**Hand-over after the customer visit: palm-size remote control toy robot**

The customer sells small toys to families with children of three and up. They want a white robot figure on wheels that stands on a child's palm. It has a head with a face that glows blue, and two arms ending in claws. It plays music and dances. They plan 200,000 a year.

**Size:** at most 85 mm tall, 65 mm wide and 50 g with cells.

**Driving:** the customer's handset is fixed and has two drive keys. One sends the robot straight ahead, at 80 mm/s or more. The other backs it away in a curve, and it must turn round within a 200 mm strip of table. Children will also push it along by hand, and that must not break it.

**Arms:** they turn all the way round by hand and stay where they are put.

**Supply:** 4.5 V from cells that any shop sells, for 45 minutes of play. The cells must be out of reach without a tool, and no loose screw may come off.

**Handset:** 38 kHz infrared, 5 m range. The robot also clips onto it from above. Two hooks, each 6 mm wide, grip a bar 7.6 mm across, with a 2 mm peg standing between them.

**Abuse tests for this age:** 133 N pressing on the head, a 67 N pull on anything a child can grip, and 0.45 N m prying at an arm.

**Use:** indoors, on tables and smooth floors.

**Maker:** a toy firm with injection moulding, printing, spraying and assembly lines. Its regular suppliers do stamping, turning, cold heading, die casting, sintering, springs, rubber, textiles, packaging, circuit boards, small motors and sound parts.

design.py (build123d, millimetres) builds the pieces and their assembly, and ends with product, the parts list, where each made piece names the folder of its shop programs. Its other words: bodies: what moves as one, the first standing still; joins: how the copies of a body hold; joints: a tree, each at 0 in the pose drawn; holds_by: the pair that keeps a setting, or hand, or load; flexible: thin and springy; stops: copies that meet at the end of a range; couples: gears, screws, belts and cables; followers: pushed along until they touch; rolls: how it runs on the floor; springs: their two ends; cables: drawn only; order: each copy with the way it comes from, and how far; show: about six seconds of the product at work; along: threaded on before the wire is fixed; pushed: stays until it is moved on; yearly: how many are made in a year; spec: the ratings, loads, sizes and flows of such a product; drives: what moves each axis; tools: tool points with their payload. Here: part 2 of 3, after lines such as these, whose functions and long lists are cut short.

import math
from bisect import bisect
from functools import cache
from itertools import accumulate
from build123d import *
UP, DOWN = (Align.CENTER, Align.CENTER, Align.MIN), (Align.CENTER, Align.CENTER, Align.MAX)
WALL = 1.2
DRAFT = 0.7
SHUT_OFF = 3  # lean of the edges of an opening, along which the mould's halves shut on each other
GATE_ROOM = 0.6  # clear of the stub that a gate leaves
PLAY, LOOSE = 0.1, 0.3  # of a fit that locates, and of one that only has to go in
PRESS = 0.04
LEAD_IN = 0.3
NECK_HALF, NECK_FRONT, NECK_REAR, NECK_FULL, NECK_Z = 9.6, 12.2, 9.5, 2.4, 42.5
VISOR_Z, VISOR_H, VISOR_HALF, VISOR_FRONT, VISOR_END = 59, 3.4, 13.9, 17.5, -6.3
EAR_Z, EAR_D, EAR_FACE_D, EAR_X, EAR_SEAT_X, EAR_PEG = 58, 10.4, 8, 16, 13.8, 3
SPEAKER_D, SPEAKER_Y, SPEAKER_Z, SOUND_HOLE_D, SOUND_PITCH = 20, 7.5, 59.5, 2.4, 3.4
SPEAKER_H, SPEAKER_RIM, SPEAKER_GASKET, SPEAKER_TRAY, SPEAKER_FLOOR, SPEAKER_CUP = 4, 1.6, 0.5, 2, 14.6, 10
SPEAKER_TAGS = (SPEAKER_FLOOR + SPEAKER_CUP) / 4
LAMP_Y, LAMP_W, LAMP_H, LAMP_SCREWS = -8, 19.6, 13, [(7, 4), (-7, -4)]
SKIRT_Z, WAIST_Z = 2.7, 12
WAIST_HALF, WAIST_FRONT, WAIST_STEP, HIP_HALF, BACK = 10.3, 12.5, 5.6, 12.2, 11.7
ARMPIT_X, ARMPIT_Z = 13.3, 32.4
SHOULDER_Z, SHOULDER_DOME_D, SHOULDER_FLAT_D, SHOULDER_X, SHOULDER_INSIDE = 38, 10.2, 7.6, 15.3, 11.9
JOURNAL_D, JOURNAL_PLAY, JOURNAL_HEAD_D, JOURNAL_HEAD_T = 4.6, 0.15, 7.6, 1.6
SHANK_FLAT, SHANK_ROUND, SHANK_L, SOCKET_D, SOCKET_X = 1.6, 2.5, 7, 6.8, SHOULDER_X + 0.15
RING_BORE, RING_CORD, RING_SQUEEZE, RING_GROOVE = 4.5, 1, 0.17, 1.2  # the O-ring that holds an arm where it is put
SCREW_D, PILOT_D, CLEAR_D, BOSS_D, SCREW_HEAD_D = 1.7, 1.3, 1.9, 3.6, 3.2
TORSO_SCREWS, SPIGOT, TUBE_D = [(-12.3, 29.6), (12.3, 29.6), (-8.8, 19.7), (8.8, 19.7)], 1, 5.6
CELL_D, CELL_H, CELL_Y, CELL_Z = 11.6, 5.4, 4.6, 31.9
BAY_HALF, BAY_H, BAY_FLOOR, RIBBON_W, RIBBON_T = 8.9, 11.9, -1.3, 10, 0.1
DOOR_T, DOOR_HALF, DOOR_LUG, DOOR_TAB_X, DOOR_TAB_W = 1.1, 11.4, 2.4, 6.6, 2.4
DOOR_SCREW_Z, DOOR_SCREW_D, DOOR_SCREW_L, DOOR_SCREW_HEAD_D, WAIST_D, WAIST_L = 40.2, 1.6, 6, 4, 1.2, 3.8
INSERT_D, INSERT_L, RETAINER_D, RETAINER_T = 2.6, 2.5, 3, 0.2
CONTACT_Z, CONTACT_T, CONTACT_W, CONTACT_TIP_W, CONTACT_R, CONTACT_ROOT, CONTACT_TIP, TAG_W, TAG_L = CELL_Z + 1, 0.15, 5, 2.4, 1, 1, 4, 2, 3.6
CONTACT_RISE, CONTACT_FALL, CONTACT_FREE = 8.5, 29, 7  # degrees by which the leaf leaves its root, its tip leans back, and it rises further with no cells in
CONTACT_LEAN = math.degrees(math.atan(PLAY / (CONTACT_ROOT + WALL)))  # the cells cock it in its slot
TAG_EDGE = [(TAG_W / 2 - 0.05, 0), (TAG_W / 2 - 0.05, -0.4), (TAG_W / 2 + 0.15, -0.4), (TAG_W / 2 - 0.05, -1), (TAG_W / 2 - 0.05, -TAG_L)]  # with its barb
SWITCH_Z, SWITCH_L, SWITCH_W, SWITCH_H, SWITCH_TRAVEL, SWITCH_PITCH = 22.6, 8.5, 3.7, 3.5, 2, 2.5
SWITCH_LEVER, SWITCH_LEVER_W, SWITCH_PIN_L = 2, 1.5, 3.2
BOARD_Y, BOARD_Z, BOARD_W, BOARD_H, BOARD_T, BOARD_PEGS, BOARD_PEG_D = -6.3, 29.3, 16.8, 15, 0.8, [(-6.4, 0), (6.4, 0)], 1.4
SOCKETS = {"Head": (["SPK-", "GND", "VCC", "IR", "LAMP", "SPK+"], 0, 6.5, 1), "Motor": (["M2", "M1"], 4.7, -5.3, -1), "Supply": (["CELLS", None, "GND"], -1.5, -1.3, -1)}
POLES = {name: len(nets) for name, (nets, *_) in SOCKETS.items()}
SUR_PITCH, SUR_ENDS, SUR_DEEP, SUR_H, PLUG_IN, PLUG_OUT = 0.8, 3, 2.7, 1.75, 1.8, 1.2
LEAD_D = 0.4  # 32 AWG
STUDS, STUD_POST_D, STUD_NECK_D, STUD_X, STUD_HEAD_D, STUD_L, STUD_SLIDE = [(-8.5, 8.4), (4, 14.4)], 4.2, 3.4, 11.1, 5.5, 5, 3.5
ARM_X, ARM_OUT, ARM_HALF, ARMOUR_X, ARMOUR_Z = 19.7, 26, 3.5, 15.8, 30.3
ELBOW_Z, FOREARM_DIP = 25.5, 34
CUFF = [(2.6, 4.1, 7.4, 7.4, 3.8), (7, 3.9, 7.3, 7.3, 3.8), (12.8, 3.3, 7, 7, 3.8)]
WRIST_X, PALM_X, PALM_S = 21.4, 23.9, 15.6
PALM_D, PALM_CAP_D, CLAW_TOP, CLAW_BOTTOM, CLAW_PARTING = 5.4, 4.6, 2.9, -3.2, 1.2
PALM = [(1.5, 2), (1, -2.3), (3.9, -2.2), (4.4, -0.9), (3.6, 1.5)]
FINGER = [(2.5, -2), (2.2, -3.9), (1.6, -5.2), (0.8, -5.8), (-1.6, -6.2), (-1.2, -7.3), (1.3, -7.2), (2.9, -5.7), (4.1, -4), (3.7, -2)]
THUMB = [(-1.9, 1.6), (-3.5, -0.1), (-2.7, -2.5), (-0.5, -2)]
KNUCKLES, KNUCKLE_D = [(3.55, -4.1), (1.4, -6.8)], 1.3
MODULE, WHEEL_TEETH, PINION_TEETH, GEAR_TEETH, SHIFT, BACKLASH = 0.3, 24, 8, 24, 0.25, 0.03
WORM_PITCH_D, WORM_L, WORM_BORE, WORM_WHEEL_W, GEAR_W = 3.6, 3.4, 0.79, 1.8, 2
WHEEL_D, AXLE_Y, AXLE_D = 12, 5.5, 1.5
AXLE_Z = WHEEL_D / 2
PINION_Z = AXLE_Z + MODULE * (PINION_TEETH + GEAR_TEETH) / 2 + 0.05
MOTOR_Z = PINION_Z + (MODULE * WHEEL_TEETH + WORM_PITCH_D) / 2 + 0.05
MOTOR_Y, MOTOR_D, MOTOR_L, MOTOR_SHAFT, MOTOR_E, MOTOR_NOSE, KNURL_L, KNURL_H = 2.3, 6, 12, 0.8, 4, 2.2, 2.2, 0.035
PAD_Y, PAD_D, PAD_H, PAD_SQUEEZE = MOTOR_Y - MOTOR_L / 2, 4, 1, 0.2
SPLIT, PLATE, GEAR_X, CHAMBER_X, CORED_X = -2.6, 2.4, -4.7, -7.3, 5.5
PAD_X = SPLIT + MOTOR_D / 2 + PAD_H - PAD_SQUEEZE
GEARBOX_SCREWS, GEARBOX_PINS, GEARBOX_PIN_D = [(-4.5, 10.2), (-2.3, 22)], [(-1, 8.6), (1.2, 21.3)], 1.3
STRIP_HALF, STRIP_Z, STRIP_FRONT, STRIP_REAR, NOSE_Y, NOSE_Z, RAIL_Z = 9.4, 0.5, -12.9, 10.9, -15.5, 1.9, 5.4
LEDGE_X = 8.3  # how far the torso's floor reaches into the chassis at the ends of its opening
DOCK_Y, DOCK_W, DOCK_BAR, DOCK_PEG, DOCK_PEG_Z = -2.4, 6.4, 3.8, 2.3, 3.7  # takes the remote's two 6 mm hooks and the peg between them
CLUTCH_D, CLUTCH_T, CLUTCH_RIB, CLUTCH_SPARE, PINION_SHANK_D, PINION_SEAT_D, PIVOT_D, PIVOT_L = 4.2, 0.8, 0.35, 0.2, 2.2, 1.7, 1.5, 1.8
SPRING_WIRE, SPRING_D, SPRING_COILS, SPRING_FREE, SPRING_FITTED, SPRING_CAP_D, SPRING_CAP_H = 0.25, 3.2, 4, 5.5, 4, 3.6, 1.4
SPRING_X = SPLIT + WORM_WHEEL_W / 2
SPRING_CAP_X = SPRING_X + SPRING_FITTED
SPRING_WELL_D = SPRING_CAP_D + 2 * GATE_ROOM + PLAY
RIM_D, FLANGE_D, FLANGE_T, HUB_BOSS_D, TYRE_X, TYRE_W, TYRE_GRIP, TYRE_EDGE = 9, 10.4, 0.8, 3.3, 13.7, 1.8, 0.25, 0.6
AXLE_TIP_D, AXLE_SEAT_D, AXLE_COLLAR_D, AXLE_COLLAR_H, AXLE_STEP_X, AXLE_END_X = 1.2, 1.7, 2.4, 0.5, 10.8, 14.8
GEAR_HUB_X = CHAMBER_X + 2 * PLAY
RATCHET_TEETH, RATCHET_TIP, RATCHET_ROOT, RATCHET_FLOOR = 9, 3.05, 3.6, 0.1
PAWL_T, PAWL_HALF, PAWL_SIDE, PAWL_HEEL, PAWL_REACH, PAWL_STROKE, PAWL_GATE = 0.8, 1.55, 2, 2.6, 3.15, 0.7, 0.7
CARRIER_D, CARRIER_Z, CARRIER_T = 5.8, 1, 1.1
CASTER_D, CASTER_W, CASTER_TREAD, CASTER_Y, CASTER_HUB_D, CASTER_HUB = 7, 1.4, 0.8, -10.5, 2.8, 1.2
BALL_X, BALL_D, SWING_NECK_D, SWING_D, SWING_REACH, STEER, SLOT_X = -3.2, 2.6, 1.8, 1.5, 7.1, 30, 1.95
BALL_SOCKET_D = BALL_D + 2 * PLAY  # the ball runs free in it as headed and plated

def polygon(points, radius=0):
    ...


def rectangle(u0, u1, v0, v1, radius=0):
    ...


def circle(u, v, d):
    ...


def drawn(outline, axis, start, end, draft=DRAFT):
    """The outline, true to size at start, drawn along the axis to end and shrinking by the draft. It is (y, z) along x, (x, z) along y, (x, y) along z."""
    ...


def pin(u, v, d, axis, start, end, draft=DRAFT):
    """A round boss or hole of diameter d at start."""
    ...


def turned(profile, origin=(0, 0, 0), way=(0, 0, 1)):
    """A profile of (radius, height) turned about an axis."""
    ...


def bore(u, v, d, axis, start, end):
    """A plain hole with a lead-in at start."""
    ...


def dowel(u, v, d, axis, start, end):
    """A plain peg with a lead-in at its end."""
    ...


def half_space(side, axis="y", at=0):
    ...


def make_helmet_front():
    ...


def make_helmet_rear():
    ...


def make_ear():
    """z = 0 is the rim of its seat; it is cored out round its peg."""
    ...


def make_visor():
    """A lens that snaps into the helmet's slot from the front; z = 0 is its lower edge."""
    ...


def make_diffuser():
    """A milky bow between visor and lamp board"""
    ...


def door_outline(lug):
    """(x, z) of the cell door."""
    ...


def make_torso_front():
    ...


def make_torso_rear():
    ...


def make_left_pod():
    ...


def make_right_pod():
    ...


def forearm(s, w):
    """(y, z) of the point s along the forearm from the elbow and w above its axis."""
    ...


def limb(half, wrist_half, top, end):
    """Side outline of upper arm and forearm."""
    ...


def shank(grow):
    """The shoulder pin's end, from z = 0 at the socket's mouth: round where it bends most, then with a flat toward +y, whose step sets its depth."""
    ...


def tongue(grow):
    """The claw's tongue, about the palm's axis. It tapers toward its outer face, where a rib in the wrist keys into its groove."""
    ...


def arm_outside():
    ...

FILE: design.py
@cache
def arm_room():
    """The arm is hollow and open toward the body."""
    end = CUFF[-1][0]
    with BuildPart() as room:
        add(drawn(limb(ARM_HALF - WALL, 1.9, 34, end - WALL - 0.1), "x", ARM_X - 5, ARM_OUT - 1.7))
        with BuildSketch(Plane.YZ.offset(ARMOUR_X - 1)):
            with Locations((0, SHOULDER_Z - 1)):
                RectangleRounded(9, 11.2, 3.6)
        with BuildSketch(Plane.YZ.offset(ARM_X + 1.5)):
            with Locations((0, SHOULDER_Z - 1.3)):
                RectangleRounded(8.8, 10.2, 3.6)
        with BuildSketch(Plane.YZ.offset(ARM_OUT - 1.5)):
            with Locations((0, SHOULDER_Z - 3)):
                RectangleRounded(6.6, 6.4, 2.8)
        loft(ruled=True)
        add(pin(0, SHOULDER_Z, SOCKET_D, "x", ARM_OUT, ARMOUR_X - 2), mode=Mode.SUBTRACT)
        add(drawn(rectangle(-0.6, 0.6, ARMOUR_Z + 1, SHOULDER_Z - JOURNAL_D / 2), "x", ARM_OUT, ARM_X + 0.3), mode=Mode.SUBTRACT)  # a rib braces the socket
        add([along_x(SOCKET_X, 0, SHOULDER_Z) * shank(0.06), bore(0, SHOULDER_Z, JOURNAL_D, "x", SOCKET_X, SOCKET_X + 1), claw_place(1) * tongue(0.05)])
        # the forearm's inner side steps out toward the wrist
        relief = polygon([(ARM_X - 1, -4.2), (ARM_X + 0.01, -4.2), (WRIST_X, -7.2), (WRIST_X, -end - 2), (ARM_X - 1, -end - 2)])
        add(drawn(relief, "z", -5, 5, 0).moved(Location((0, 0, ELBOW_Z), (FOREARM_DIP, 0, 0))))
    return room.part


def make_left_arm():
    with BuildPart() as arm:
        add(arm_outside())
        add(arm_room(), mode=Mode.SUBTRACT)
    return arm.part


def make_right_arm():
    with BuildPart() as arm:
        add(make_left_arm().mirror(Plane.YZ))
    return arm.part


def make_left_claw():
    """About the palm's axis; the forearm lies toward +y."""
    parts = [(circle(0, 0, PALM_D), CLAW_TOP - 0.1, CLAW_BOTTOM), (polygon(PALM), CLAW_TOP, CLAW_BOTTOM + 0.1), (polygon(FINGER), CLAW_TOP - 0.3, CLAW_BOTTOM + 0.2),
             *[(circle(u, v, KNUCKLE_D), CLAW_TOP + 0.2, CLAW_BOTTOM - 0.2) for u, v in KNUCKLES]]
    with BuildPart() as claw:
        for outline, top, bottom in parts:
            add([drawn(outline, "z", CLAW_PARTING, top), drawn(outline, "z", CLAW_PARTING, bottom)])
        add([drawn(polygon(THUMB), "z", CLAW_PARTING, CLAW_TOP - 0.25), tongue(0)])
        add(turned([(0, 2), (PALM_CAP_D / 2, 2), (PALM_CAP_D / 2, CLAW_TOP + 0.3), (PALM_CAP_D / 2 - 0.2, CLAW_TOP + 0.5), (0, CLAW_TOP + 0.5)]))
        add(pin(0.2, 0, 2.8, "z", CLAW_BOTTOM, CLAW_PARTING), mode=Mode.SUBTRACT)  # cored from below
    return claw.part


def make_right_claw():
    with BuildPart() as claw:
        add(make_left_claw().mirror(Plane.YZ))
    return claw.part


def make_shoulder_pin():
    """Its head is trapped between the torso's halves; z = 0 is the face of the head"""
    journal = SOCKET_X - SHOULDER_INSIDE
    with BuildPart() as stub:
        Cylinder(JOURNAL_HEAD_D / 2, JOURNAL_HEAD_T, align=DOWN)
        chamfer(stub.edges().group_by(Axis.Z)[0], 0.4)
        Cylinder(JOURNAL_D / 2, journal, align=UP)
        fillet(stub.edges().filter_by_position(Axis.Z, 0, 0).filter_by(GeomType.CIRCLE).sort_by(SortBy.RADIUS)[0], 0.4)
        add(Pos(0, 0, journal) * shank(0))
        chamfer(stub.edges().group_by(Axis.Z)[-1], LEAD_IN)
    return stub.part



def barrel(d, y0, y1):
    """A round body about the motor's axis, with draft on its ends."""
    lean = d / 2 * math.tan(math.radians(1.5))
    return turned([(0, y0), (d / 2, y0 + lean), (d / 2, y1 - lean), (0, y1)], (SPLIT, 0, MOTOR_Z), (0, 1, 0))


@cache
def gearbox_outside(way):
    """way is 1 for the chassis and -1 for its cover. The torso's floor slides into the groove in each side."""
    edge, plate, low, high = way * STRIP_HALF, SPLIT + way * PLATE, SKIRT_Z - 0.05, SKIRT_Z + WALL + 0.27
    back, (_, (lug_y, lug_z)) = MOTOR_Y - MOTOR_L - WALL, GEARBOX_SCREWS
    dock = DOCK_Y - DOCK_W / 2, DOCK_Y + DOCK_W / 2
    with BuildPart() as box:
        add(drawn(rectangle(STRIP_FRONT, STRIP_REAR, STRIP_Z + 0.1, RAIL_Z), "x", edge, SPLIT, -DRAFT))
        add(drawn(rectangle(-20, 20, low, high), "x", edge, way * (LEDGE_X - PLAY)), mode=Mode.SUBTRACT)
        add(drawn(rectangle(STRIP_FRONT + 1, DOCK_Y, low + 0.05, high - 0.05), "x", edge, way * CORED_X), mode=Mode.SUBTRACT)
        # the dock: each hook rises in a window, rides over the bar's lead-in and catches on top of it
        add(drawn(rectangle(*dock, -1, high - 0.1), "x", way * DOCK_BAR, edge, -DRAFT), mode=Mode.SUBTRACT)
        add(drawn(rectangle(*dock, low, high - 0.1), "x", way * DOCK_BAR, way * -SPLIT), mode=Mode.SUBTRACT)
        add(drawn(polygon([(way * (DOCK_BAR - 1), 0), (way * DOCK_BAR, 0), (way * DOCK_BAR, STRIP_Z + 1)]), "y", *dock, 0), mode=Mode.SUBTRACT)
        add(drawn(rectangle(NOSE_Y, STRIP_FRONT + 0.5, NOSE_Z, RAIL_Z - 0.1), "x", way * (LEDGE_X - 0.15), SPLIT, -DRAFT))
        add(drawn(rectangle(NOSE_Y + 0.05, CASTER_Y + CASTER_D / 2 + 1.4, high + 0.3, CASTER_D + 1.5), "x", SLOT_X + 1 if way > 0 else plate + 0.1, SPLIT, -DRAFT))
        outline = [(back + 0.3, high + 0.5), (back + 0.3, MOTOR_Z + 3.4), (lug_y - 2.4, MOTOR_Z + 3.6), (lug_y - 1.6, lug_z + 2), (lug_y + 1.8, lug_z + 2), (MOTOR_Y + 0.6, lug_z + 0.2),
                   (MOTOR_Y + 0.9, MOTOR_Z + 2.8), (AXLE_Y + 3.4, MOTOR_Z + 2.8), (STRIP_REAR - 0.1, PINION_Z + 2.6), (STRIP_REAR - 0.1, high + 0.5)]
        add(drawn(polygon(outline, 0.8), "x", plate, SPLIT, -DRAFT))
        cradle = barrel(MOTOR_D + 2.1, back, MOTOR_Y + 1.3)
        add([cradle.chamfer(0.9, None, cradle.edges().filter_by(GeomType.CIRCLE).filter_by(lambda e: e.length > 10).sort_by(Axis.Y)[:1]).cut(half_space(-way, "x", SPLIT)),
             barrel(WORM_PITCH_D + 3.2, MOTOR_Y, AXLE_Y + WORM_L / 2 + 1.6).cut(half_space(-way, "x", SPLIT))])
        if way > 0:
            add(drawn(rectangle(AXLE_Y - 2, AXLE_Y + 2, high + 0.4, AXLE_Z + 2, 1), "x", edge - 0.1, SPLIT, -DRAFT))
            add(pin(AXLE_Y, AXLE_Z, AXLE_D + 1.7, "x", edge - 1, edge + 0.1))
            end = SPRING_CAP_X + SPRING_CAP_H
            add([pin(AXLE_Y, PINION_Z, SPRING_WELL_D + 1.8, "x", SPLIT, end + WALL), pin(AXLE_Y, PINION_Z, PIVOT_D + 2, "x", end, end + PIVOT_L + 0.3)])
            add(pin(PAD_Y, MOTOR_Z, PAD_D + 2.4, "x", SPLIT, PAD_X + 1))
            add([pin(y, z, BOSS_D, "x", SPLIT, plate + 2.8) for y, z in GEARBOX_SCREWS])
        else:
            hump = [(AXLE_Y - 5.3, high + 0.4), (AXLE_Y - 5.3, AXLE_Z + 2.4), (AXLE_Y - 2, PINION_Z + 3.2), (AXLE_Y + 2, PINION_Z + 3.2), (STRIP_REAR - 0.2, AXLE_Z + 2.4), (STRIP_REAR - 0.2, high + 0.4)]
            add(drawn(polygon(hump, 1), "x", CHAMBER_X - 1, SPLIT, -DRAFT))
            add([pin(AXLE_Y, AXLE_Z, AXLE_D + 1.7, "x", CHAMBER_X, edge - 0.1), pin(AXLE_Y, PINION_Z, PIVOT_D + 2, "x", CHAMBER_X, edge)])
            add([dowel(y, z, GEARBOX_PIN_D, "x", SPLIT, SPLIT + 1.3) for y, z in GEARBOX_PINS])
    return box.part


@cache
def gearbox_room(way):
    rear, swing, r = CASTER_Y + CASTER_D / 2 + 0.4, math.radians(STEER), SWING_D / 2
    with BuildPart() as room:
        for d, y0, y1 in [(MOTOR_D + 0.04, MOTOR_Y - MOTOR_L - 0.12, MOTOR_Y + 0.12), (4, MOTOR_Y - MOTOR_L - 3, 0), (MOTOR_NOSE + 0.2, 0, AXLE_Y), (WORM_PITCH_D + 1.1, MOTOR_Y + 1.05, AXLE_Y + WORM_L / 2 + 0.4)]:
            add(barrel(d, y0, y1).cut(half_space(-way, "x", SPLIT)))
        add(pin(AXLE_Y, PINION_Z, MODULE * (WHEEL_TEETH + 4), "x", SPLIT, SPLIT + way * (WORM_WHEEL_W / 2 + CLUTCH_RIB + CLUTCH_SPARE)))
        if way > 0:
            end, journal = SPRING_CAP_X + SPRING_CAP_H + 2 * PLAY, STRIP_HALF - 2.4
            add([pin(AXLE_Y, AXLE_Z, AXLE_D + 0.9, "x", SPLIT, journal), bore(AXLE_Y, AXLE_Z, AXLE_D + PLAY, "x", journal - 0.05, 11)])
            add([pin(AXLE_Y, PINION_Z, SPRING_WELL_D, "x", SPLIT, end), bore(AXLE_Y, PINION_Z, PIVOT_D + PLAY, "x", end, end + PIVOT_L + 0.3)])
            add(pin(PAD_Y, MOTOR_Z, PAD_D + 0.3, "x", SPLIT, PAD_X))
            add([bore(y, z, PILOT_D, "x", SPLIT, SPLIT + 4.2) for y, z in GEARBOX_SCREWS])
            add([bore(y, z, GEARBOX_PIN_D + PLAY, "x", SPLIT, SPLIT + 1.5) for y, z in GEARBOX_PINS])
            add(drawn(rectangle(DOCK_Y + DOCK_W / 2 + 1.1, STRIP_REAR - 0.9, STRIP_Z + 1, AXLE_Z - 2.1), "x", SPLIT, LEDGE_X - 1.1))  # cores out the foot
            add(drawn(rectangle(DOCK_Y - DOCK_PEG / 2, DOCK_Y + DOCK_PEG / 2, -1, DOCK_PEG_Z), "x", DOCK_PEG / 2, SPLIT, -SHUT_OFF))
            # the front wheel's well, and the slot whose roof the swing axle rolls on and whose ends stop it
            add(drawn(rectangle(NOSE_Y - 1, rear + 0.1, -1, CASTER_D + 0.6), "x", SPLIT, SLOT_X, SHUT_OFF))
            add(drawn(rectangle(NOSE_Y - 0.5, rear - 0.3, -0.5, NOSE_Z - 0.2), "x", SLOT_X, -SPLIT, SHUT_OFF))
            stop = CASTER_Y - (SWING_REACH - LEAD_IN) * math.sin(swing) - r * math.cos(swing)
            slot = drawn(rectangle(stop, CASTER_Y + r, CASTER_D / 2 - r - 0.2, CASTER_D / 2 + r + 0.02), "x", SLOT_X - 0.5, BALL_X + SWING_REACH + 1, 0)
            add(slot.intersect(pin(BALL_X, CASTER_Y, 2 * (SWING_REACH + 1.5 * PLAY), "z", 0, CASTER_D, 0)))
        else:
            add(pin(AXLE_Y, AXLE_Z, MODULE * (GEAR_TEETH + 3.6), "x", SPLIT, CHAMBER_X))
            add(pin(AXLE_Y, PINION_Z, MODULE * (PINION_TEETH + 4.5), "x", SPLIT, CHAMBER_X))
            add(pin(AXLE_Y, PINION_Z, CLUTCH_D + 0.5, "x", SPLIT, GEAR_X + PLAY))
            add([bore(AXLE_Y, AXLE_Z, AXLE_D + PLAY, "x", CHAMBER_X, -11), bore(AXLE_Y, PINION_Z, PIVOT_D + PLAY, "x", CHAMBER_X, -11)])
            add([pin(y, z, CLEAR_D, "x", SPLIT, SPLIT - PLATE - 0.1, 0) for y, z in GEARBOX_SCREWS])
            add([bore(CASTER_Y, CASTER_D / 2, BALL_SOCKET_D, "x", SPLIT, BALL_X), Solid.make_sphere(BALL_SOCKET_D / 2, Plane((BALL_X, CASTER_Y, CASTER_D / 2), z_dir=(-1, 0, 0)), 0, 90)])
            add(drawn(rectangle(NOSE_Y - 1, CASTER_Y - BALL_D, -1, CASTER_D), "x", SPLIT, SPLIT - 0.4))  # the swung wheel's rim
    return room.part


def make_chassis():
    with BuildPart() as chassis:
        add(gearbox_outside(1))
        add(gearbox_room(1), mode=Mode.SUBTRACT)
    return chassis.part


def make_gearbox_cover():
    with BuildPart() as cover:
        add(gearbox_outside(-1))
        add(gearbox_room(-1), mode=Mode.SUBTRACT)
    return cover.part

def teeth(count, shift=0, addendum=1):
    """Outline of an involute gear, 20 degrees, with a tooth along +x."""
    pressure, pitch = math.radians(20), MODULE * count / 2
    base, root, tip = pitch * math.cos(pressure), pitch + MODULE * (shift - 1.25), pitch + MODULE * (shift + addendum)
    thick = MODULE * (math.pi / 2 + 2 * shift * math.tan(pressure)) - BACKLASH
    involute = lambda angle: math.tan(angle) - angle
    half = lambda r: thick / (2 * pitch) + involute(pressure) - involute(math.acos(min(base / r, 1)))
    at = lambda r, angle: (r * math.cos(angle), r * math.sin(angle))
    foot, step = max(base, root), 2 * math.pi / count
    with BuildSketch() as gear:
        with BuildLine():
            for k in range(count):
                mid = k * step
                for way in (1, -1):
                    ThreePointArc(*[at(r, mid + way * half(r)) for r in (foot, (foot + tip) / 2, tip)])
                    if root < foot:
                        Line(at(root, mid + way * half(foot)), at(foot, mid + way * half(foot)))
                ThreePointArc(at(tip, mid - half(tip)), at(tip, mid), at(tip, mid + half(tip)))
                ThreePointArc(at(root, mid + half(foot)), at(root, mid + step / 2), at(root, mid + step - half(foot)))
        make_face()
    return gear.sketch


def bevelled(gear, z, way):
    """The gear with the ends of its teeth chamfered at z, where they slide into mesh; way points out of that face."""
    tip = gear.bounding_box().max.X
    return gear.cut(turned([(tip - 2 * LEAD_IN, LEAD_IN), (tip + LEAD_IN, LEAD_IN), (tip + LEAD_IN, -2 * LEAD_IN)], (0, 0, z), (0, 0, way)))


def clutch_ribs(grow):
    """Two crossed 90 degree ribs on the clutch's face."""
    face, h, reach = -WORM_WHEEL_W / 2, CLUTCH_RIB + grow, CLUTCH_D / 2 - 0.15 + 10 * grow
    section = polygon([(-h, face), (h, face), (0, face + h)])
    return [drawn(section, axis, -reach, reach, 0) for axis in "xy"]


def make_worm_wheel():
    """Centred on z = 0. It is loose on the pinion's shank, and drives it by the grooves in its face."""
    with BuildPart() as gear:
        extrude(teeth(WHEEL_TEETH), WORM_WHEEL_W / 2, both=True)
        add(clutch_ribs(0.02), mode=Mode.SUBTRACT)
        Hole((PINION_SHANK_D + PLAY) / 2)
    return gear.part


def make_pinion():
    """One with its shaft, whose pivots run greased in the gearbox; z = 0 is the worm wheel's middle."""
    face, end, cap = -WORM_WHEEL_W / 2, CHAMBER_X + PLAY - SPLIT, SPRING_CAP_X - SPLIT
    with BuildPart() as pinion:
        add(bevelled(drawn(teeth(PINION_TEETH, SHIFT, 0.8), "z", face - CLUTCH_T, end, 0), end, -1))
        add([pin(0, 0, CLUTCH_D, "z", face, face - CLUTCH_T, 0), *clutch_ribs(0), pin(0, 0, PINION_SHANK_D, "z", face, cap, 0.5)])
        add([pin(0, 0, PINION_SEAT_D, "z", cap, cap + SPRING_CAP_H - PLAY, 0), dowel(0, 0, PIVOT_D, "z", cap, cap + SPRING_CAP_H + PIVOT_L), dowel(0, 0, PIVOT_D, "z", end, end - PIVOT_L)])
    return pinion.part


def make_clutch_spring():
    with BuildPart() as spring:
        Cylinder(SPRING_D / 2, SPRING_FITTED, align=UP)
        Hole(SPRING_D / 2 - SPRING_WIRE)
    return spring.part


def make_spring_cap():
    """Pressed against the shoulder of the pinion's shank; the spring bears on z = 0, and the chassis stands close behind it."""
    with BuildPart() as cap:
        Cylinder(SPRING_CAP_D / 2, SPRING_CAP_H, align=UP)
        Hole((PINION_SEAT_D - 1.5 * PRESS) / 2)
        chamfer(cap.edges().group_by(Axis.Z)[0].sort_by(SortBy.RADIUS)[0], 0.1)
    return cap.part


def make_axle_gear():
    """z = 0 lies against the axle's collar."""
    with BuildPart() as gear:
        add(bevelled(drawn(teeth(GEAR_TEETH, -SHIFT), "z", 0, -GEAR_W, 0), 0, 1))
        Cylinder(AXLE_SEAT_D / 2 + 1, GEAR_X - GEAR_HUB_X, align=DOWN)
        add(bore(0, 0, AXLE_SEAT_D - PRESS, "z", 0, GEAR_HUB_X - GEAR_X), mode=Mode.SUBTRACT)
    return gear.part


def worm_bore():
    return bore(0, 0, WORM_BORE, "z", -WORM_L / 2, MOTOR_Y + MOTOR_E - AXLE_Y)


def make_worm():
    """One right-hand start, centred on z = 0, where a groove lies toward -y. The motor's shaft is pressed to the floor of its bore."""
    lead, pitch = math.pi * MODULE, WORM_PITCH_D / 2
    root, over, flank = pitch - 1.25 * MODULE, pitch + MODULE + 0.1, math.tan(math.radians(20))
    wide = lambda r: lead / 4 + BACKLASH / 2 + (r - pitch) * flank
    section = Plane.XZ * polygon([(root, -wide(root)), (over, -wide(over)), (over, wide(over)), (root, wide(root))])
    groove = Solid.sweep(section.face(), Wire(Edge.make_helix(lead, lead, pitch)), is_frenet=True)
    with BuildPart() as worm:
        Cylinder(pitch + 0.9 * MODULE, WORM_L, rotation=(0, 0, 45))
        for k in range(-3, 3):
            add(groove.moved(Location((0, 0, k * lead), (0, 0, -90))), mode=Mode.SUBTRACT)
        add(worm_bore(), mode=Mode.SUBTRACT)
    return worm.part


def wheel(face):
    """z = 0 is the flange that the tyre lies against; the long hub reaches in to the gearbox. face is the profile of the outer side, from the rim to the axis."""
    hub, rim, end = HUB_BOSS_D / 2, RIM_D / 2, STRIP_HALF + 0.2 - TYRE_X
    return turned([(0, end), (hub - 0.05, end), (hub, -FLANGE_T), (FLANGE_D / 2, -FLANGE_T), (FLANGE_D / 2, 0), (rim, 0), (rim, TYRE_W - LEAD_IN), (rim - LEAD_IN, TYRE_W), *face])


def make_drive_wheel():
    """It is pressed on as far as the axle's step."""
    hub, rim, end, step = HUB_BOSS_D / 2, RIM_D / 2, STRIP_HALF + 0.2 - TYRE_X, AXLE_STEP_X - TYRE_X
    with BuildPart() as disc:
        add(wheel([(rim - 1, TYRE_W), (rim - 1.05, 0.1), (hub, 0.1), (hub - 0.05, TYRE_W - 0.6), (0, TYRE_W - 0.6)]))
        add([bore(0, 0, AXLE_D + PLAY / 2, "z", end, step), pin(0, 0, AXLE_TIP_D - PRESS, "z", step, TYRE_W, 0)], mode=Mode.SUBTRACT)
    return disc.part


def make_free_wheel():
    """The pawl drives it forward by the steep faces of its ring of teeth. In reverse it runs free, so that the robot can curve."""
    pitch = 360 / RATCHET_TEETH
    tooth = [(RATCHET_TIP, 0), (RATCHET_ROOT, 0), (RATCHET_ROOT, 0.5), (RATCHET_TIP, 0.95)]
    ring = [(r * math.cos(a), r * math.sin(a)) for k in range(RATCHET_TEETH) for r, share in tooth for a in [math.radians((k + share) * pitch - 1)]]
    with BuildPart() as disc:
        add(wheel([(RATCHET_ROOT + 0.1, TYRE_W), (RATCHET_TIP - 0.1, CARRIER_Z + 0.1), (0, CARRIER_Z + 0.1)]))
        add([drawn(polygon(ring), "z", RATCHET_FLOOR, TYRE_W, 0), bore(0, 0, AXLE_D + PLAY, "z", STRIP_HALF + 0.2 - TYRE_X, TYRE_W)], mode=Mode.SUBTRACT)
    return disc.part


def make_pawl():
    """A shuttle with a nose at each end. The ring's teeth are odd in number, so the ramp that lifts one nose sets the other: it needs no spring."""
    end = [(PAWL_SIDE, -PAWL_HALF), (PAWL_HEEL, 0), (PAWL_REACH, 0), (PAWL_REACH, 0.15), (PAWL_SIDE, PAWL_HALF)]
    with BuildPart() as pawl:
        with BuildSketch():
            add(polygon(end + [(-u, -v) for u, v in end]))
            SlotCenterToCenter(PAWL_STROKE - PLAY, AXLE_D + PLAY, mode=Mode.SUBTRACT)
        extrude(amount=PAWL_T)
    return pawl.part


def make_pawl_carrier():
    """Pressed on the axle's tip with z = 0 against the step, it keeps the wheel on; the pawl slides between its two lugs."""
    with BuildPart() as carrier:
        Cylinder(CARRIER_D / 2, CARRIER_T, align=UP)
        with BuildSketch():
            Circle(CARRIER_D / 2)
            Rectangle(2 * CARRIER_D, 2 * PAWL_HALF + PLAY, mode=Mode.SUBTRACT)
        extrude(amount=-PAWL_T)
        with BuildSketch(Plane.XY.offset(-PAWL_T)):  # pockets clear the pawl's gate over its stroke, whichever way round it lies
            with GridLocations(1, 2 * PAWL_HALF + GATE_ROOM - 0.2, 1, 2):
                RectangleRounded(PAWL_GATE + PAWL_STROKE + GATE_ROOM, GATE_ROOM + 0.3, 0.2)
        extrude(amount=PAWL_T + GATE_ROOM / 2, mode=Mode.SUBTRACT)
        Hole((AXLE_TIP_D - PRESS) / 2)
    return carrier.part


def make_tyre():
    with BuildPart() as tyre:
        with BuildSketch(Plane.XZ) as section:
            with Locations(((RIM_D - TYRE_GRIP) / 2, 0)):
                Rectangle((WHEEL_D - RIM_D + TYRE_GRIP) / 2, TYRE_W, align=Align.MIN)
            fillet(section.vertices().group_by(Axis.X)[-1], TYRE_EDGE)
        revolve(axis=Axis.Z)
    return tyre.part


def axle_profile():
    """(radius, x): it steps down from the gear's collar to both ends, so that no bore passes over a knurl of its own size."""
    r, tip, seat, collar, step = AXLE_D / 2, AXLE_TIP_D / 2, AXLE_SEAT_D / 2, AXLE_COLLAR_D / 2, -TYRE_X - CARRIER_Z
    return [(0, step - CARRIER_T), (tip - 0.2, step - CARRIER_T), (tip, step - CARRIER_T + 0.2), (tip, step), (r, step), (r, GEAR_HUB_X), (seat, GEAR_HUB_X + 0.2), (seat, GEAR_X), (collar, GEAR_X),
            (collar, GEAR_X + AXLE_COLLAR_H), (r, GEAR_X + AXLE_COLLAR_H), (r, AXLE_STEP_X), (tip, AXLE_STEP_X), (tip, AXLE_END_X - 0.2), (tip - 0.2, AXLE_END_X), (0, AXLE_END_X)]


def make_axle():
    """z = 0 is the robot's middle. It runs greased in the gearbox, and is knurled under the gear, the drive wheel and the pawl carrier."""
    with BuildPart() as axle:
        add(turned(axle_profile()))
    return axle.part


def swing_axle_shank():
    """(radius, height) from the ball's neck to the tip; z = 0 is the ball's centre."""
    neck, r, shoulder = SWING_NECK_D / 2, SWING_D / 2, -BALL_X - CASTER_HUB
    return [(neck, math.sqrt((BALL_D / 2) ** 2 - neck ** 2)), (neck, shoulder), (r, shoulder), (r, SWING_REACH - LEAD_IN), (r - LEAD_IN, SWING_REACH), (0, SWING_REACH)]


def make_swing_axle():
    """It turns with the front wheel, which is pressed on its knurl."""
    points = swing_axle_shank()
    with BuildPart() as axle:
        with BuildSketch(Plane.XZ):
            with BuildLine():
                Polyline(*points, (0, -BALL_D / 2))
                ThreePointArc((0, -BALL_D / 2), (BALL_D / 2, 0), points[0])
            make_face()
        revolve(axis=Axis.Z)
    return axle.part


def make_front_wheel():
    """The hub's face toward -z lies against the axle's neck."""
    r, hub = CASTER_D / 2, CASTER_HUB_D / 2
    side = [(0, CASTER_HUB), (hub, CASTER_HUB), (hub + 0.1, CASTER_W / 2), (r - 0.5, CASTER_W / 2), (r, CASTER_TREAD / 2)]
    with BuildPart() as disc:
        add(turned(side + [(u, -v) for u, v in side[::-1]]))
        Hole((SWING_D - PRESS) / 2)
        chamfer(disc.edges().group_by(Axis.Z)[0].sort_by(SortBy.RADIUS)[0], 0.1)
    return disc.part


# ---------------------------------------------------------------- cell door, contacts and boards

def make_cell_door():
    """Drawn in place; two tabs hook behind the back wall and a captive screw shuts it. The freed screw is the handle to open it by."""
    seat, low = BACK - DOOR_T, CELL_Z - BAY_H / 2 - WALL
    with BuildPart() as door:
        add(drawn(door_outline(DOOR_LUG), "y", seat, BACK))
        for way in (1, -1):
            add(drawn(rectangle(way * (DOOR_TAB_X - DOOR_TAB_W / 2), way * (DOOR_TAB_X + DOOR_TAB_W / 2), low - 1, low + 1.8), "y", seat, seat - 1))
        add(pin(0, DOOR_SCREW_Z, DOOR_SCREW_D + 0.2, "y", seat, BACK, 0), mode=Mode.SUBTRACT)
    return door.part


def contact_leaf():
    """Length of the leaf's straight part, so that its crest just meets the cells."""
    rise, lift = math.radians(CONTACT_RISE - CONTACT_LEAN), BAY_HALF - 1.5 * CELL_H - CONTACT_T
    return (lift - (2 * CONTACT_R + CONTACT_T) * (1 - math.cos(rise))) / math.sin(rise)


def make_contact():
    """z = 0 lies on the bay's end wall and y = 0 on its floor; the tag passes through the floor, and the leaf narrows toward its crest."""
    middle = CONTACT_R + CONTACT_T / 2
    with BuildPart() as contact:
        with BuildSketch(Plane.YZ):
            with BuildLine():
                root = Line((0, CONTACT_T / 2), (CONTACT_ROOT, CONTACT_T / 2))
                knee = JernArc(root @ 1, root % 1, middle, CONTACT_RISE)
                leaf = PolarLine(knee @ 1, contact_leaf(), CONTACT_RISE)
                crest = JernArc(leaf @ 1, leaf % 1, middle, -CONTACT_RISE - CONTACT_FALL)
                PolarLine(crest @ 1, CONTACT_TIP, -CONTACT_FALL)
            trace(line_width=CONTACT_T)
        extrude(amount=CONTACT_W / 2, both=True)
        flank = [(CONTACT_W / 2, 0), (CONTACT_W / 2, (knee @ 1).X), (CONTACT_TIP_W / 2, (leaf @ 1).X), (CONTACT_TIP_W / 2, 20)]
        add(drawn(polygon(flank + [(-x, y) for x, y in flank[::-1]]), "z", -3, 3, 0), mode=Mode.INTERSECT)
        with BuildSketch():
            Polygon(*TAG_EDGE[::-1], *[(-x, y) for x, y in TAG_EDGE], align=None)
            with Locations((0, 1 - TAG_L)):
                Circle(0.5, mode=Mode.SUBTRACT)
        extrude(amount=CONTACT_T)
    return contact.part


def board(w, h, holes, d):
    with BuildPart() as plate:
        with BuildSketch():
            RectangleRounded(w, h, 1)
            with Locations(*holes):
                Circle(d / 2, mode=Mode.SUBTRACT)
        extrude(amount=BOARD_T)
    return plate.part


def make_main_board():
    return board(BOARD_W, BOARD_H, BOARD_PEGS, BOARD_PEG_D + PLAY)


def make_lamp_board():
    return board(LAMP_W, LAMP_H, LAMP_SCREWS, CLEAR_D)


# ---------------------------------------------------------------- bought pieces

def make_friction_ring():
    with BuildPart() as ring:
        Torus((RING_BORE + RING_CORD) / 2, RING_CORD / 2)
    return ring.part


def make_screw(length):
    with BuildPart() as screw:
        with BuildSketch(Plane.XZ):
            with BuildLine():
                Polyline((0, -length), (0.15, -length), (SCREW_D / 2, 0.8 * SCREW_D - length), (SCREW_D / 2, 0), (SCREW_HEAD_D / 2, 0), (SCREW_HEAD_D / 2, 0.8), (1.1, 1.4), (0, 1.4), close=True)
            make_face()
        revolve(axis=Axis.Z)
        with Locations((0, 0, 1.4)):
            for turn in (0, 90):
                Box(1.7, 0.4, 0.8, rotation=(0, 0, turn), align=DOWN, mode=Mode.SUBTRACT)
    return screw.part


def washer_head(screw, d):
    """A cross-recessed pan head with a washer of that diameter, on z = 0."""
    head = turned([(0, 0), (d / 2, 0), (d / 2, 0.4), (SCREW_HEAD_D / 2 - 0.1, 0.5), (1.1, 1.3), (0, 1.3)])
    return screw.fuse(head).cut(*[drawn(rectangle(-u, u, -v, v), "z", 1.3, 0.5, 0) for u, v in [(0.8, 0.2), (0.2, 0.8)]])


def make_pod_screw():
    with BuildPart() as screw:
        add(washer_head(turned([(0, -STUD_L), (0.4, -STUD_L), (SCREW_D / 2, 0.8 - STUD_L), (SCREW_D / 2, 0), (0, 0)]), STUD_HEAD_D))
    return screw.part


def make_door_screw():
    r, tip = DOOR_SCREW_D / 2, -DOOR_SCREW_L
    with BuildPart() as screw:
        add(washer_head(turned([(0, tip), (r - 0.2, tip), (r, tip + 0.2), (r, -WAIST_L), (WAIST_D / 2, -WAIST_L), (WAIST_D / 2, 0), (0, 0)]), DOOR_SCREW_HEAD_D))
    return screw.part


def make_retainer():
    """Its three teeth ride over the door screw's thread one way only."""
    with BuildPart() as washer:
        with BuildSketch():
            Circle(RETAINER_D / 2)
            Circle((WAIST_D + PLAY) / 2, mode=Mode.SUBTRACT)
            with PolarLocations(DOOR_SCREW_D / 2, 3):
                Rectangle(0.7, 0.3, mode=Mode.SUBTRACT)
        extrude(amount=RETAINER_T)
    return washer.part


def make_insert():
    with BuildPart() as insert:
        Cylinder(INSERT_D / 2, INSERT_L, align=DOWN)
        Hole(DOOR_SCREW_D / 2)
    return insert.part


def make_ribbon():
    """Drawn in place. It is glued to the bay's upper wall, passes behind the cells and ends under the door; a pull on its end lifts them out."""
    r = (CELL_D + RIBBON_T) / 2
    wall = lambda y: (y, CELL_Z + (BAY_H - RIBBON_T) / 2 + (y - BAY_FLOOR) * math.tan(math.radians(DRAFT)))
    with BuildPart() as ribbon:
        with BuildSketch(Plane.YZ):
            with BuildLine():
                root = Line(wall(BACK - DOOR_T - 0.5), wall(CELL_Y))
                TangentArc(root @ 1, (CELL_Y - r, CELL_Z), tangent=root % 1)
                CenterArc((CELL_Y, CELL_Z), r, 180, 220)
            trace(line_width=RIBBON_T)
        extrude(amount=RIBBON_W / 2, both=True)
    return ribbon.part


def plug_body(poles, grow):
    """z = 0 is the socket's mouth, and y = 0 the board. A rib on one side keys it."""
    half = (poles - 1) * SUR_PITCH / 2 + 0.7 + grow
    return drawn(polygon([(-half, 0.25 - grow), (half, 0.25 - grow), (half, 1.5 + grow), (half - 0.4 - 2 * grow, 1.5 + grow), (half - 0.4 - 2 * grow, 1.25 + grow), (-half, 1.25 + grow)]), "z", 0, -PLUG_IN, 0)


def make_socket(poles):
    with BuildPart() as socket:
        Box((poles - 1) * SUR_PITCH + SUR_ENDS, SUR_H, SUR_DEEP, align=(Align.CENTER, Align.MIN, Align.MAX))
        add(plug_body(poles, 0), mode=Mode.SUBTRACT)
    return socket.part


def make_plug(poles):
    with BuildPart() as plug:
        with Locations((0, SUR_H / 2, 0)):
            Box((poles - 1) * SUR_PITCH + SUR_ENDS - 0.6, SUR_H - 0.3, PLUG_OUT, align=UP)
        add(plug_body(poles, 0.015))
    return plug.part


def make_cell():
    """The plus can stands on z = 0."""
    with BuildPart() as cell:
        Cylinder(CELL_D / 2, CELL_H - 0.5, align=UP)
        fillet(cell.edges().filter_by(GeomType.CIRCLE), 0.4)
        Cylinder(4.2, CELL_H, align=UP)
    return cell.part


def make_motor_pad():
    """A rubber foot, stuck on at z = 0, that presses the motor into its cradle."""
    with BuildPart() as pad:
        Cone(PAD_D / 2 - 0.3, PAD_D / 2, PAD_H, align=DOWN)
    return pad.part


def make_motor_can():
    with BuildPart() as can:
        Cylinder(MOTOR_D / 2, MOTOR_L, align=DOWN)
        fillet(can.edges().group_by(Axis.Z)[-1], 0.4)
        Cylinder(MOTOR_NOSE / 2, 0.5, align=UP)
        with Locations((0, 0, -MOTOR_L)):
            Cylinder(MOTOR_D / 2 - 0.5, 0.8, mode=Mode.SUBTRACT)
        with Locations((0, 0, 0.5)):
            Hole(MOTOR_SHAFT / 2 + 0.03, MOTOR_L - 2.4)
    return can.part


def make_motor_shaft():
    with BuildPart() as shaft:
        with Locations((0, 0, MOTOR_E)):
            Cylinder(MOTOR_SHAFT / 2, MOTOR_E + MOTOR_L - 3, align=DOWN)
        chamfer(shaft.edges().group_by(Axis.Z)[-1], 0.1)
        with BuildSketch(Plane.XY.offset(MOTOR_E - 0.2)):  # straight knurl
            with PolarLocations(MOTOR_SHAFT / 2 - KNURL_H, 8):
                RegularPolygon(2 * KNURL_H, 3)
        extrude(amount=-KNURL_L)
    return shaft.part


def make_speaker():
    """Its gasket lies on z = 0 and it sounds toward +z; the solder tags lie toward -y."""
    rim, cone = SPEAKER_D / 2, SPEAKER_D / 2 - SPEAKER_RIM
    with BuildPart() as speaker:
        with BuildSketch(Plane.XZ):
            with BuildLine():
                Polyline((0, -0.5), (3.6, -1.2), (cone - 1.5, -0.2), (cone, -SPEAKER_GASKET), (cone, 0), (rim, 0), (rim, -1), (cone - 0.3, -1), (SPEAKER_FLOOR / 2 + 0.4, -SPEAKER_TRAY - 0.5),
                         (SPEAKER_CUP / 2, -SPEAKER_TRAY - 0.5), (SPEAKER_CUP / 2, 0.4 - SPEAKER_H), (SPEAKER_CUP / 2 - 0.4, -SPEAKER_H), (0, -SPEAKER_H), close=True)
            make_face()
        revolve(axis=Axis.Z)
        with Locations((0, -SPEAKER_TAGS, -SPEAKER_TRAY - 0.5)):
            Box(3.8, 1.7, 0.6, align=DOWN)
    return speaker.part


def make_switch_body():
    with BuildPart() as body:
        Box(SWITCH_L - 0.4, SWITCH_W - 0.4, SWITCH_H, align=UP)
        with Locations((0, 0, SWITCH_H)):
            Box(SWITCH_L, SWITCH_W, SWITCH_H - 0.8, align=DOWN)
            Box(SWITCH_LEVER + SWITCH_TRAVEL, SWITCH_LEVER_W + 0.2, 1, align=DOWN, mode=Mode.SUBTRACT)
        with GridLocations(SWITCH_PITCH, 1, 3, 1):
            Box(0.6, 0.4, SWITCH_PIN_L, align=DOWN)
    return body.part


def make_switch_lever():
    with BuildPart() as lever:
        with Locations((-SWITCH_TRAVEL / 2, 0, SWITCH_H - 0.95)):
            Box(SWITCH_LEVER, SWITCH_LEVER_W, SWITCH_LEVER + 0.95, align=UP)
    return lever.part


# ---------------------------------------------------------------- assembly

def along_x(x, y, z, way=1):
    return Location((x, y, z), (0, 90 * way, 0))


def along_y(x, y, z, way=1):
    return Location((x, y, z), (-90 * way, 0, 0))


def claw_place(way):
    return Location((way * PALM_X, *forearm(PALM_S, 0)), (FOREARM_DIP, 0, 0))


def contact_place(way):
    return along_x(way * BAY_HALF, BAY_FLOOR + CONTACT_ROOT, CONTACT_Z, -way) * Location((0, 0, 0), (-CONTACT_LEAN, 0, 0)) * Location((0, -CONTACT_ROOT, 0))


def socket_place(name):
    _, x, z, way = SOCKETS[name]
    return Location((x, BOARD_Y + BOARD_T, BOARD_Z + z), (0, 90 - 90 * way, 0))


if __name__ == "__main__":
    home, screw, short_screw = Location((0, 0, 0)), make_screw(6), make_screw(5)
    switch = along_y(0, BACK - DOOR_T + 0.05 - SWITCH_H, SWITCH_Z)
    assembly = Compound(children=[
        home * make_torso_front(),  # Torso front-1
        home * make_torso_rear(),  # Torso rear-1
        *[along_y(x, SPIGOT + WALL, z) * screw for x, z in TORSO_SCREWS],  # Screw
        home * make_left_pod(),  # Left pod-1
        home * make_right_pod(),  # Right pod-1
        *[along_x(way * STUD_X, y, z, -way) * make_pod_screw() for way in (1, -1) for y, z in STUDS],  # Pod screw
        home * make_helmet_front(),  # Helmet front-1
        home * make_helmet_rear(),  # Helmet rear-1
        *[along_x(way * EAR_SEAT_X, 0, EAR_Z, way) * make_ear() for way in (1, -1)],  # Ear
        Location((0, 0, VISOR_Z - VISOR_H / 2)) * make_visor(),  # Visor-1
        Location((0, 0, VISOR_Z - VISOR_H / 2)) * make_diffuser(),  # Diffuser-1
        along_y(0, LAMP_Y + BOARD_T, VISOR_Z, -1) * make_lamp_board(),  # Lamp board-1
        *[along_y(x, LAMP_Y + BOARD_T, VISOR_Z + z) * short_screw for x, z in LAMP_SCREWS],  # Short screw
        Location((0, SPEAKER_Y, SPEAKER_Z), (-90, 0, 180)) * make_speaker(),  # Speaker-1
        home * make_left_arm(),  # Left arm-1
        home * make_right_arm(),  # Right arm-1
        claw_place(1) * make_left_claw(),  # Left claw-1
        claw_place(-1) * make_right_claw(),  # Right claw-1
        *[along_x(way * SHOULDER_INSIDE, 0, SHOULDER_Z, way) * make_shoulder_pin() for way in (1, -1)],  # Shoulder pin
        *[along_x(way * (SHOULDER_INSIDE + RING_GROOVE / 2 + 0.05), 0, SHOULDER_Z) * make_friction_ring() for way in (1, -1)],  # Friction ring
        along_y(0, BOARD_Y + BOARD_T, BOARD_Z, -1) * make_main_board(),  # Main board-1
        socket_place("Head") * make_socket(POLES["Head"]),  # Head socket-1
        socket_place("Head") * make_plug(POLES["Head"]),  # Head plug-1
        socket_place("Motor") * make_socket(POLES["Motor"]),  # Motor socket-1
        socket_place("Motor") * make_plug(POLES["Motor"]),  # Motor plug-1
        socket_place("Supply") * make_socket(POLES["Supply"]),  # Supply socket-1
        socket_place("Supply") * make_plug(POLES["Supply"]),  # Supply plug-1
        switch * make_switch_body(),  # Switch-1
        switch * make_switch_lever(),  # Switch lever-1
        *[contact_place(way) * make_contact() for way in (1, -1)],  # Contact
        *[along_x((1.5 - k) * CELL_H, CELL_Y, CELL_Z, -1) * make_cell() for k in range(3)],  # Cell
        home * make_ribbon(),  # Ribbon-1
        home * make_cell_door(),  # Cell door-1
        along_y(0, BACK - WAIST_L, DOOR_SCREW_Z) * make_insert(),  # Insert-1
        along_y(0, BACK - DOOR_T - RETAINER_T - PLAY / 2, DOOR_SCREW_Z) * make_retainer(),  # Retainer-1
        along_y(0, BACK, DOOR_SCREW_Z) * make_door_screw(),  # Door screw-1
        home * make_chassis(),  # Chassis-1
        home * make_gearbox_cover(),  # Gearbox cover-1
        *[along_x(SPLIT - PLATE, y, z, -1) * screw for y, z in GEARBOX_SCREWS],  # Screw
        along_y(SPLIT, MOTOR_Y, MOTOR_Z) * make_motor_can(),  # Motor-1
        along_x(PAD_X, PAD_Y, MOTOR_Z) * make_motor_pad(),  # Motor pad-1
        along_y(SPLIT, MOTOR_Y, MOTOR_Z) * make_motor_shaft(),  # Motor shaft-1
        Location((SPLIT, AXLE_Y, MOTOR_Z), (-90, 0, 180)) * make_worm(),  # Worm-1
        along_x(SPLIT, AXLE_Y, PINION_Z) * make_pinion(),  # Pinion-1
        along_x(SPLIT, AXLE_Y, PINION_Z) * make_worm_wheel(),  # Worm wheel-1
        along_x(SPRING_X, AXLE_Y, PINION_Z) * make_clutch_spring(),  # Clutch spring-1
        along_x(SPRING_CAP_X, AXLE_Y, PINION_Z) * make_spring_cap(),  # Spring cap-1
        Location((GEAR_X, AXLE_Y, AXLE_Z), (0, 90, 180 / GEAR_TEETH)) * make_axle_gear(),  # Axle gear-1
        along_x(0, AXLE_Y, AXLE_Z) * make_axle(),  # Axle-1
        along_x(TYRE_X, AXLE_Y, AXLE_Z) * make_drive_wheel(),  # Drive wheel-1
        along_x(-TYRE_X, AXLE_Y, AXLE_Z, -1) * make_free_wheel(),  # Free wheel-1
        along_x(-TYRE_X - RATCHET_FLOOR - PLAY / 2, AXLE_Y, AXLE_Z + PAWL_STROKE / 2, -1) * make_pawl(),  # Pawl-1
        along_x(-TYRE_X - CARRIER_Z, AXLE_Y, AXLE_Z, -1) * make_pawl_carrier(),  # Pawl carrier-1
        *[along_x(way * TYRE_X, AXLE_Y, AXLE_Z, way) * make_tyre() for way in (1, -1)],  # Tyre
        along_x(BALL_X, CASTER_Y, CASTER_D / 2) * make_swing_axle(),  # Swing axle-1
        along_x(0, CASTER_Y, CASTER_D / 2) * make_front_wheel(),  # Front wheel-1
    ])


def made(name, material, finish, **more):
    return {name: {"folder": name.lower().replace(" ", "_"), "material": material, "finish": finish, **more}}


def tapping(length):
    return {"bought": f"TAPPING {SCREW_D}x{length}"}


def lead(colour, *points):
    return {"d": LEAD_D, "finish": f"{colour} plastic", "through": [["body", list(point), list(way)] for point, way in points]}


def plug_pole(name, net):
    """Where a lead enters its plug."""
    nets, x, z, way = SOCKETS[name]
    return (x + (nets.index(net) - (len(nets) - 1) / 2) * SUR_PITCH, BOARD_Y + BOARD_T + SUR_H / 2, BOARD_Z + z + way * PLUG_OUT), (0, 0, -way)


def service_loop(x, net):
    """Slack beside the gearbox, so that the plug goes in while the back lies beside the front."""
    end = plug_pole("Supply", net)
    return [((x, 1, 11), DOWNWARD), ((x, -0.9, 9), FORWARD), ((x, -2.8, 11), UPWARD), ((x, -2.8, 22.6), UPWARD), ((end[0][0] + 2.6, -3.4, 24.6 + (x - 3.8) * 0.6), RIGHT), end]


def down_the_neck(net):
    """The lower part of a lead from the head: a bow of slack, then through the collar to the plug."""
    (x, y, _), _ = end = plug_pole("Head", net)
    return [((x, y + 4.5, NECK_Z + 5.5), DOWNWARD), ((x, y + 0.5, NECK_Z), DOWNWARD), end]


FORWARD, BACKWARD, UPWARD, DOWNWARD, LEFT, RIGHT = (0, -1, 0), (0, 1, 0), (0, 0, 1), (0, 0, -1), (1, 0, 0), (-1, 0, 0)
WHITE, NATURAL = "#f4f4f2 plastic", "#ece8dc plastic"
MOTOR = "coreless motor 6 x 12, shaft 0.8 knurled, 26 ohm, 4.5 V, 12000 rpm, 0.3 W"
SWITCH = "slide switch SPDT, 8.5 x 3.7, 2 mm travel, lever 2"
RATIO = WHEEL_TEETH * GEAR_TEETH / PINION_TEETH
MOTOR_RPM, MOTOR_TORQUE, MOTOR_STALL = 12000, 0.00011, 0.00025  # N m at 60 mA, and at the 0.12 A that the cells give it when it is held
TAG_X, TAG_Y = BAY_HALF - CONTACT_T / 2 - 0.15, BAY_FLOOR - TAG_L + 1
SWITCH_PIN_Y = BACK - DOOR_T - SWITCH_H - SWITCH_PIN_L + 0.6
MOTOR_BACK = MOTOR_Y - MOTOR_L + 0.4

product = {
    "name": "Palm-size infrared remote control toy robot",
    "yearly": 200000,
    "pieces": {
        **made("Torso front", "ABS", WHITE), **made("Torso rear", "ABS", WHITE), **made("Cell door", "ABS", WHITE),
        **made("Left pod", "ABS", WHITE), **made("Right pod", "ABS", WHITE),
        **made("Helmet front", "ABS", WHITE), **made("Helmet rear", "ABS", WHITE), **made("Ear", "ABS", WHITE),
        **made("Diffuser", "PC", "#e8eef4 plastic"), **made("Visor", "PC", "#0a8fe0 plastic"),
        **made("Left arm", "ABS", WHITE), **made("Right arm", "ABS", WHITE), **made("Left claw", "ABS", WHITE), **made("Right claw", "ABS", WHITE),
        **made("Shoulder pin", "cold-heading steel 20MnB4", "nickel"), **made("Chassis", "ABS", WHITE), **made("Gearbox cover", "ABS", WHITE),
        **made("Worm", "acetal (POM)", NATURAL), **made("Worm wheel", "PA6", NATURAL), **made("Pinion", "PA6", NATURAL), **made("Axle gear", "acetal (POM)", NATURAL),
        **made("Clutch spring", "stainless steel 304", "steel"), **made("Spring cap", "acetal (POM)", NATURAL), **made("Pawl", "PA6", NATURAL), **made("Pawl carrier", "acetal (POM)", NATURAL),
        **made("Drive wheel", "acetal (POM)", "black plastic"), **made("Free wheel", "acetal (POM)", "black plastic"), **made("Front wheel", "acetal (POM)", "black plastic"),
        **made("Tyre", "TPE", "black rubber"), **made("Axle", "cold-heading steel C10C", "nickel"), **made("Swing axle", "cold-heading steel C10C", "nickel"),
        **made("Contact", "spring steel", "nickel", flexible=True), **made("Main board", "FR4", "green"), **made("Lamp board", "FR4", "green"),
        "Screw": tapping(6), "Short screw": tapping(5), "Friction ring": {"bought": f"ORING {RING_BORE}x{RING_CORD}"},
        "Motor pad": {"bought": f"FOOT {PAD_D}x{PAD_H}"},
        "Pod screw": {"bought": f"washer-head tapping screw {SCREW_D} x {STUD_L}, head {STUD_HEAD_D}, cross recess", "material": "zinc steel", "finish": "zinc steel", "grams": 0.16,
                      "threads": [{"male": True, "d": SCREW_D, "pitch": -0.64, "from": [0, 0, 0], "to": [0, 0, -STUD_L]}]},

        "Door screw": {"bought": f"waisted captive screw M{DOOR_SCREW_D} x {DOOR_SCREW_L}, washer head, cross recess", "material": "zinc steel", "finish": "zinc steel", "grams": 0.13,
                       "threads": [{"male": True, "d": DOOR_SCREW_D, "pitch": 0.35, "from": [0, 0, -WAIST_L], "to": [0, 0, -DOOR_SCREW_L]}]},
        "Retainer": {"bought": f"push-on retaining washer for M{DOOR_SCREW_D} captive screws", "material": "spring steel", "finish": "blackened steel", "grams": 0.01, "flexible": True},
        "Insert": {"bought": f"INSERT M{DOOR_SCREW_D}x{INSERT_L}"},
        "Ribbon": {"bought": f"polyester pull ribbon, {RIBBON_W} wide", "material": "fabric", "finish": "red fabric", "grams": 0.03, "flexible": True},
        **{f"{name} {kind}": {"bought": f"JST SUR {kind}, {poles} poles, {code.format(poles)}, 0.5 A", "material": "PA6", "finish": NATURAL, "grams": round(0.008 * (poles + 1), 2)}
           for name, poles in POLES.items() for kind, code in (("socket", "SM0{}B-SURS-TF"), ("plug", "0{}SUR-32S"))},
        "Cell": {"bought": "alkaline button cell LR44, 1.5 V, 0.12 Ah", "material": "steel, nickel plated", "finish": "nickel", "grams": 2},
        "Motor": {"bought": MOTOR, "material": "steel, nickel plated", "finish": "nickel", "grams": 1.33},
        "Motor shaft": {"bought": MOTOR, "material": "stainless steel", "finish": "steel", "grams": 0.07},
        "Speaker": {"bought": "film-cone toy speaker, 20 across, 32 ohm, 0.25 W", "material": "zinc steel", "finish": "zinc steel", "grams": 2.5},
        "Switch": {"bought": SWITCH, "material": "zinc steel", "finish": "zinc steel", "grams": 0.24},
        "Switch lever": {"bought": SWITCH, "material": "pom", "finish": "black plastic", "grams": 0.04},
    },
    "bodies": {
        "body": ["Torso front-1"],
        "left arm": ["Left arm-1", "Left claw-1", "Shoulder pin-1"],
        "right arm": ["Right arm-1", "Right claw-1", "Shoulder pin-2"],
        "rotor": ["Motor shaft-1", "Worm-1"],
        "pinion": ["Pinion-1", "Spring cap-1", "Clutch spring-1"],
        "worm wheel": ["Worm wheel-1"],
        "axle": ["Axle-1", "Axle gear-1", "Drive wheel-1", "Tyre-1", "Pawl carrier-1"],
        "pawl": ["Pawl-1"],
        "free wheel": ["Free wheel-1", "Tyre-2"],
        "front wheel": ["Swing axle-1", "Front wheel-1"],
        "switch lever": ["Switch lever-1"],
    },
    "joins": [
        ["Helmet front-1", "Helmet rear-1", "glue"], ["Ear-1", "Helmet front-1", "glue"], ["Ear-2", "Helmet front-1", "glue"],
        ["Visor-1", "Helmet front-1", "snap"], ["Speaker-1", "Helmet rear-1", "glue"],
        ["Switch-1", "Torso rear-1", "glue"], ["Ribbon-1", "Torso rear-1", "glue"], ["Insert-1", "Torso rear-1", "press"],
        *[[f"{name} socket-1", "Main board-1", "solder"] for name in SOCKETS], *[[f"{name} plug-1", f"{name} socket-1", "press"] for name in SOCKETS],
        ["Contact-1", "Torso rear-1", "press"], ["Contact-2", "Torso rear-1", "press"],  # their barbs bite the slots' sides
        ["Shoulder pin-1", "Left arm-1", "glue"], ["Shoulder pin-2", "Right arm-1", "glue"], ["Left claw-1", "Left arm-1", "glue"], ["Right claw-1", "Right arm-1", "glue"],
        ["Motor pad-1", "Chassis-1", "glue"], ["Worm-1", "Motor shaft-1", "press"], ["Axle gear-1", "Axle-1", "press"], ["Drive wheel-1", "Axle-1", "press"],
        ["Pawl carrier-1", "Axle-1", "press"], ["Spring cap-1", "Pinion-1", "press"], ["Front wheel-1", "Swing axle-1", "press"],
        ["Tyre-1", "Drive wheel-1", "press"], ["Tyre-2", "Free wheel-1", "press"],  # stretched on, between a flange and the pod
    ],
    "joints": [
        {"name": "drive", "type": "hinge", "on": "body", "moves": "axle", "at": [0, AXLE_Y, AXLE_Z], "axis": [1, 0, 0]},
        {"name": "pinion", "type": "hinge", "on": "body", "moves": "pinion", "at": [SPLIT, AXLE_Y, PINION_Z], "axis": [1, 0, 0]},
        {"name": "clutch", "type": "slide", "on": "pinion", "moves": "worm wheel", "at": [SPLIT, AXLE_Y, PINION_Z], "axis": [1, 0, 0], "range": [0, CLUTCH_RIB + CLUTCH_SPARE - PLAY / 2]},
        {"name": "rotor", "type": "hinge", "on": "body", "moves": "rotor", "at": [SPLIT, MOTOR_Y, MOTOR_Z], "axis": [0, 1, 0]},
        {"name": "free wheel", "type": "hinge", "on": "body", "moves": "free wheel", "at": [-TYRE_X, AXLE_Y, AXLE_Z], "axis": [1, 0, 0]},
        {"name": "pawl", "type": "slide", "on": "axle", "moves": "pawl", "at": [-TYRE_X - CARRIER_Z / 2, AXLE_Y, AXLE_Z], "axis": [0, 0, -1], "range": [0, PAWL_STROKE]},
        # The weight presses the swing axle's tip against the slot's roof. Going forward it rolls along it to the rear end and stands square; in reverse it rolls to the front end,
        # so that the robot backs to its right. At a friction of 0.2 the roof gives 82 mN mm, against 11 of scrub at the tread and the ball
        {"name": "steering", "type": "ball", "on": "body", "moves": "front wheel", "at": [BALL_X, CASTER_Y, CASTER_D / 2], "axis": [1, 0, 0], "range": {"tilt": [-STEER, 0], "lean": [-1, 0.1]}, "holds_by": "load"},
        # no motor moves the arms; they turn all round by hand
        {"name": "left shoulder", "type": "hinge", "on": "body", "moves": "left arm", "at": [ARMPIT_X, 0, SHOULDER_Z], "axis": [-1, 0, 0], "holds_by": ["Friction ring-1", "Shoulder pin-1"]},
        {"name": "right shoulder", "type": "hinge", "on": "body", "moves": "right arm", "at": [-ARMPIT_X, 0, SHOULDER_Z], "axis": [-1, 0, 0], "holds_by": ["Friction ring-2", "Shoulder pin-2"]},
        {"name": "power", "type": "slide", "on": "body", "moves": "switch lever", "at": [0, BACK, SWITCH_Z], "axis": [1, 0, 0], "range": [0, SWITCH_TRAVEL], "holds_by": ["Switch lever-1", "Switch-1"]},
    ],
    "stops": [{"joint": "steering.tilt", "at": at, "between": ["Swing axle-1", "Chassis-1"]} for at in (0, -STEER)],
    "couples": [
        {"follows": "pinion", "drive": "rotor", "ratio": 1 / WHEEL_TEETH, "between": ["Worm wheel-1", "Worm-1"]},
        {"follows": "drive", "drive": "pinion", "ratio": -PINION_TEETH / GEAR_TEETH, "between": ["Axle gear-1", "Pinion-1"]},
    ],
    "followers": [{"joint": "pawl", "between": ["Pawl-1", "Free wheel-1"], "pushed": True}],
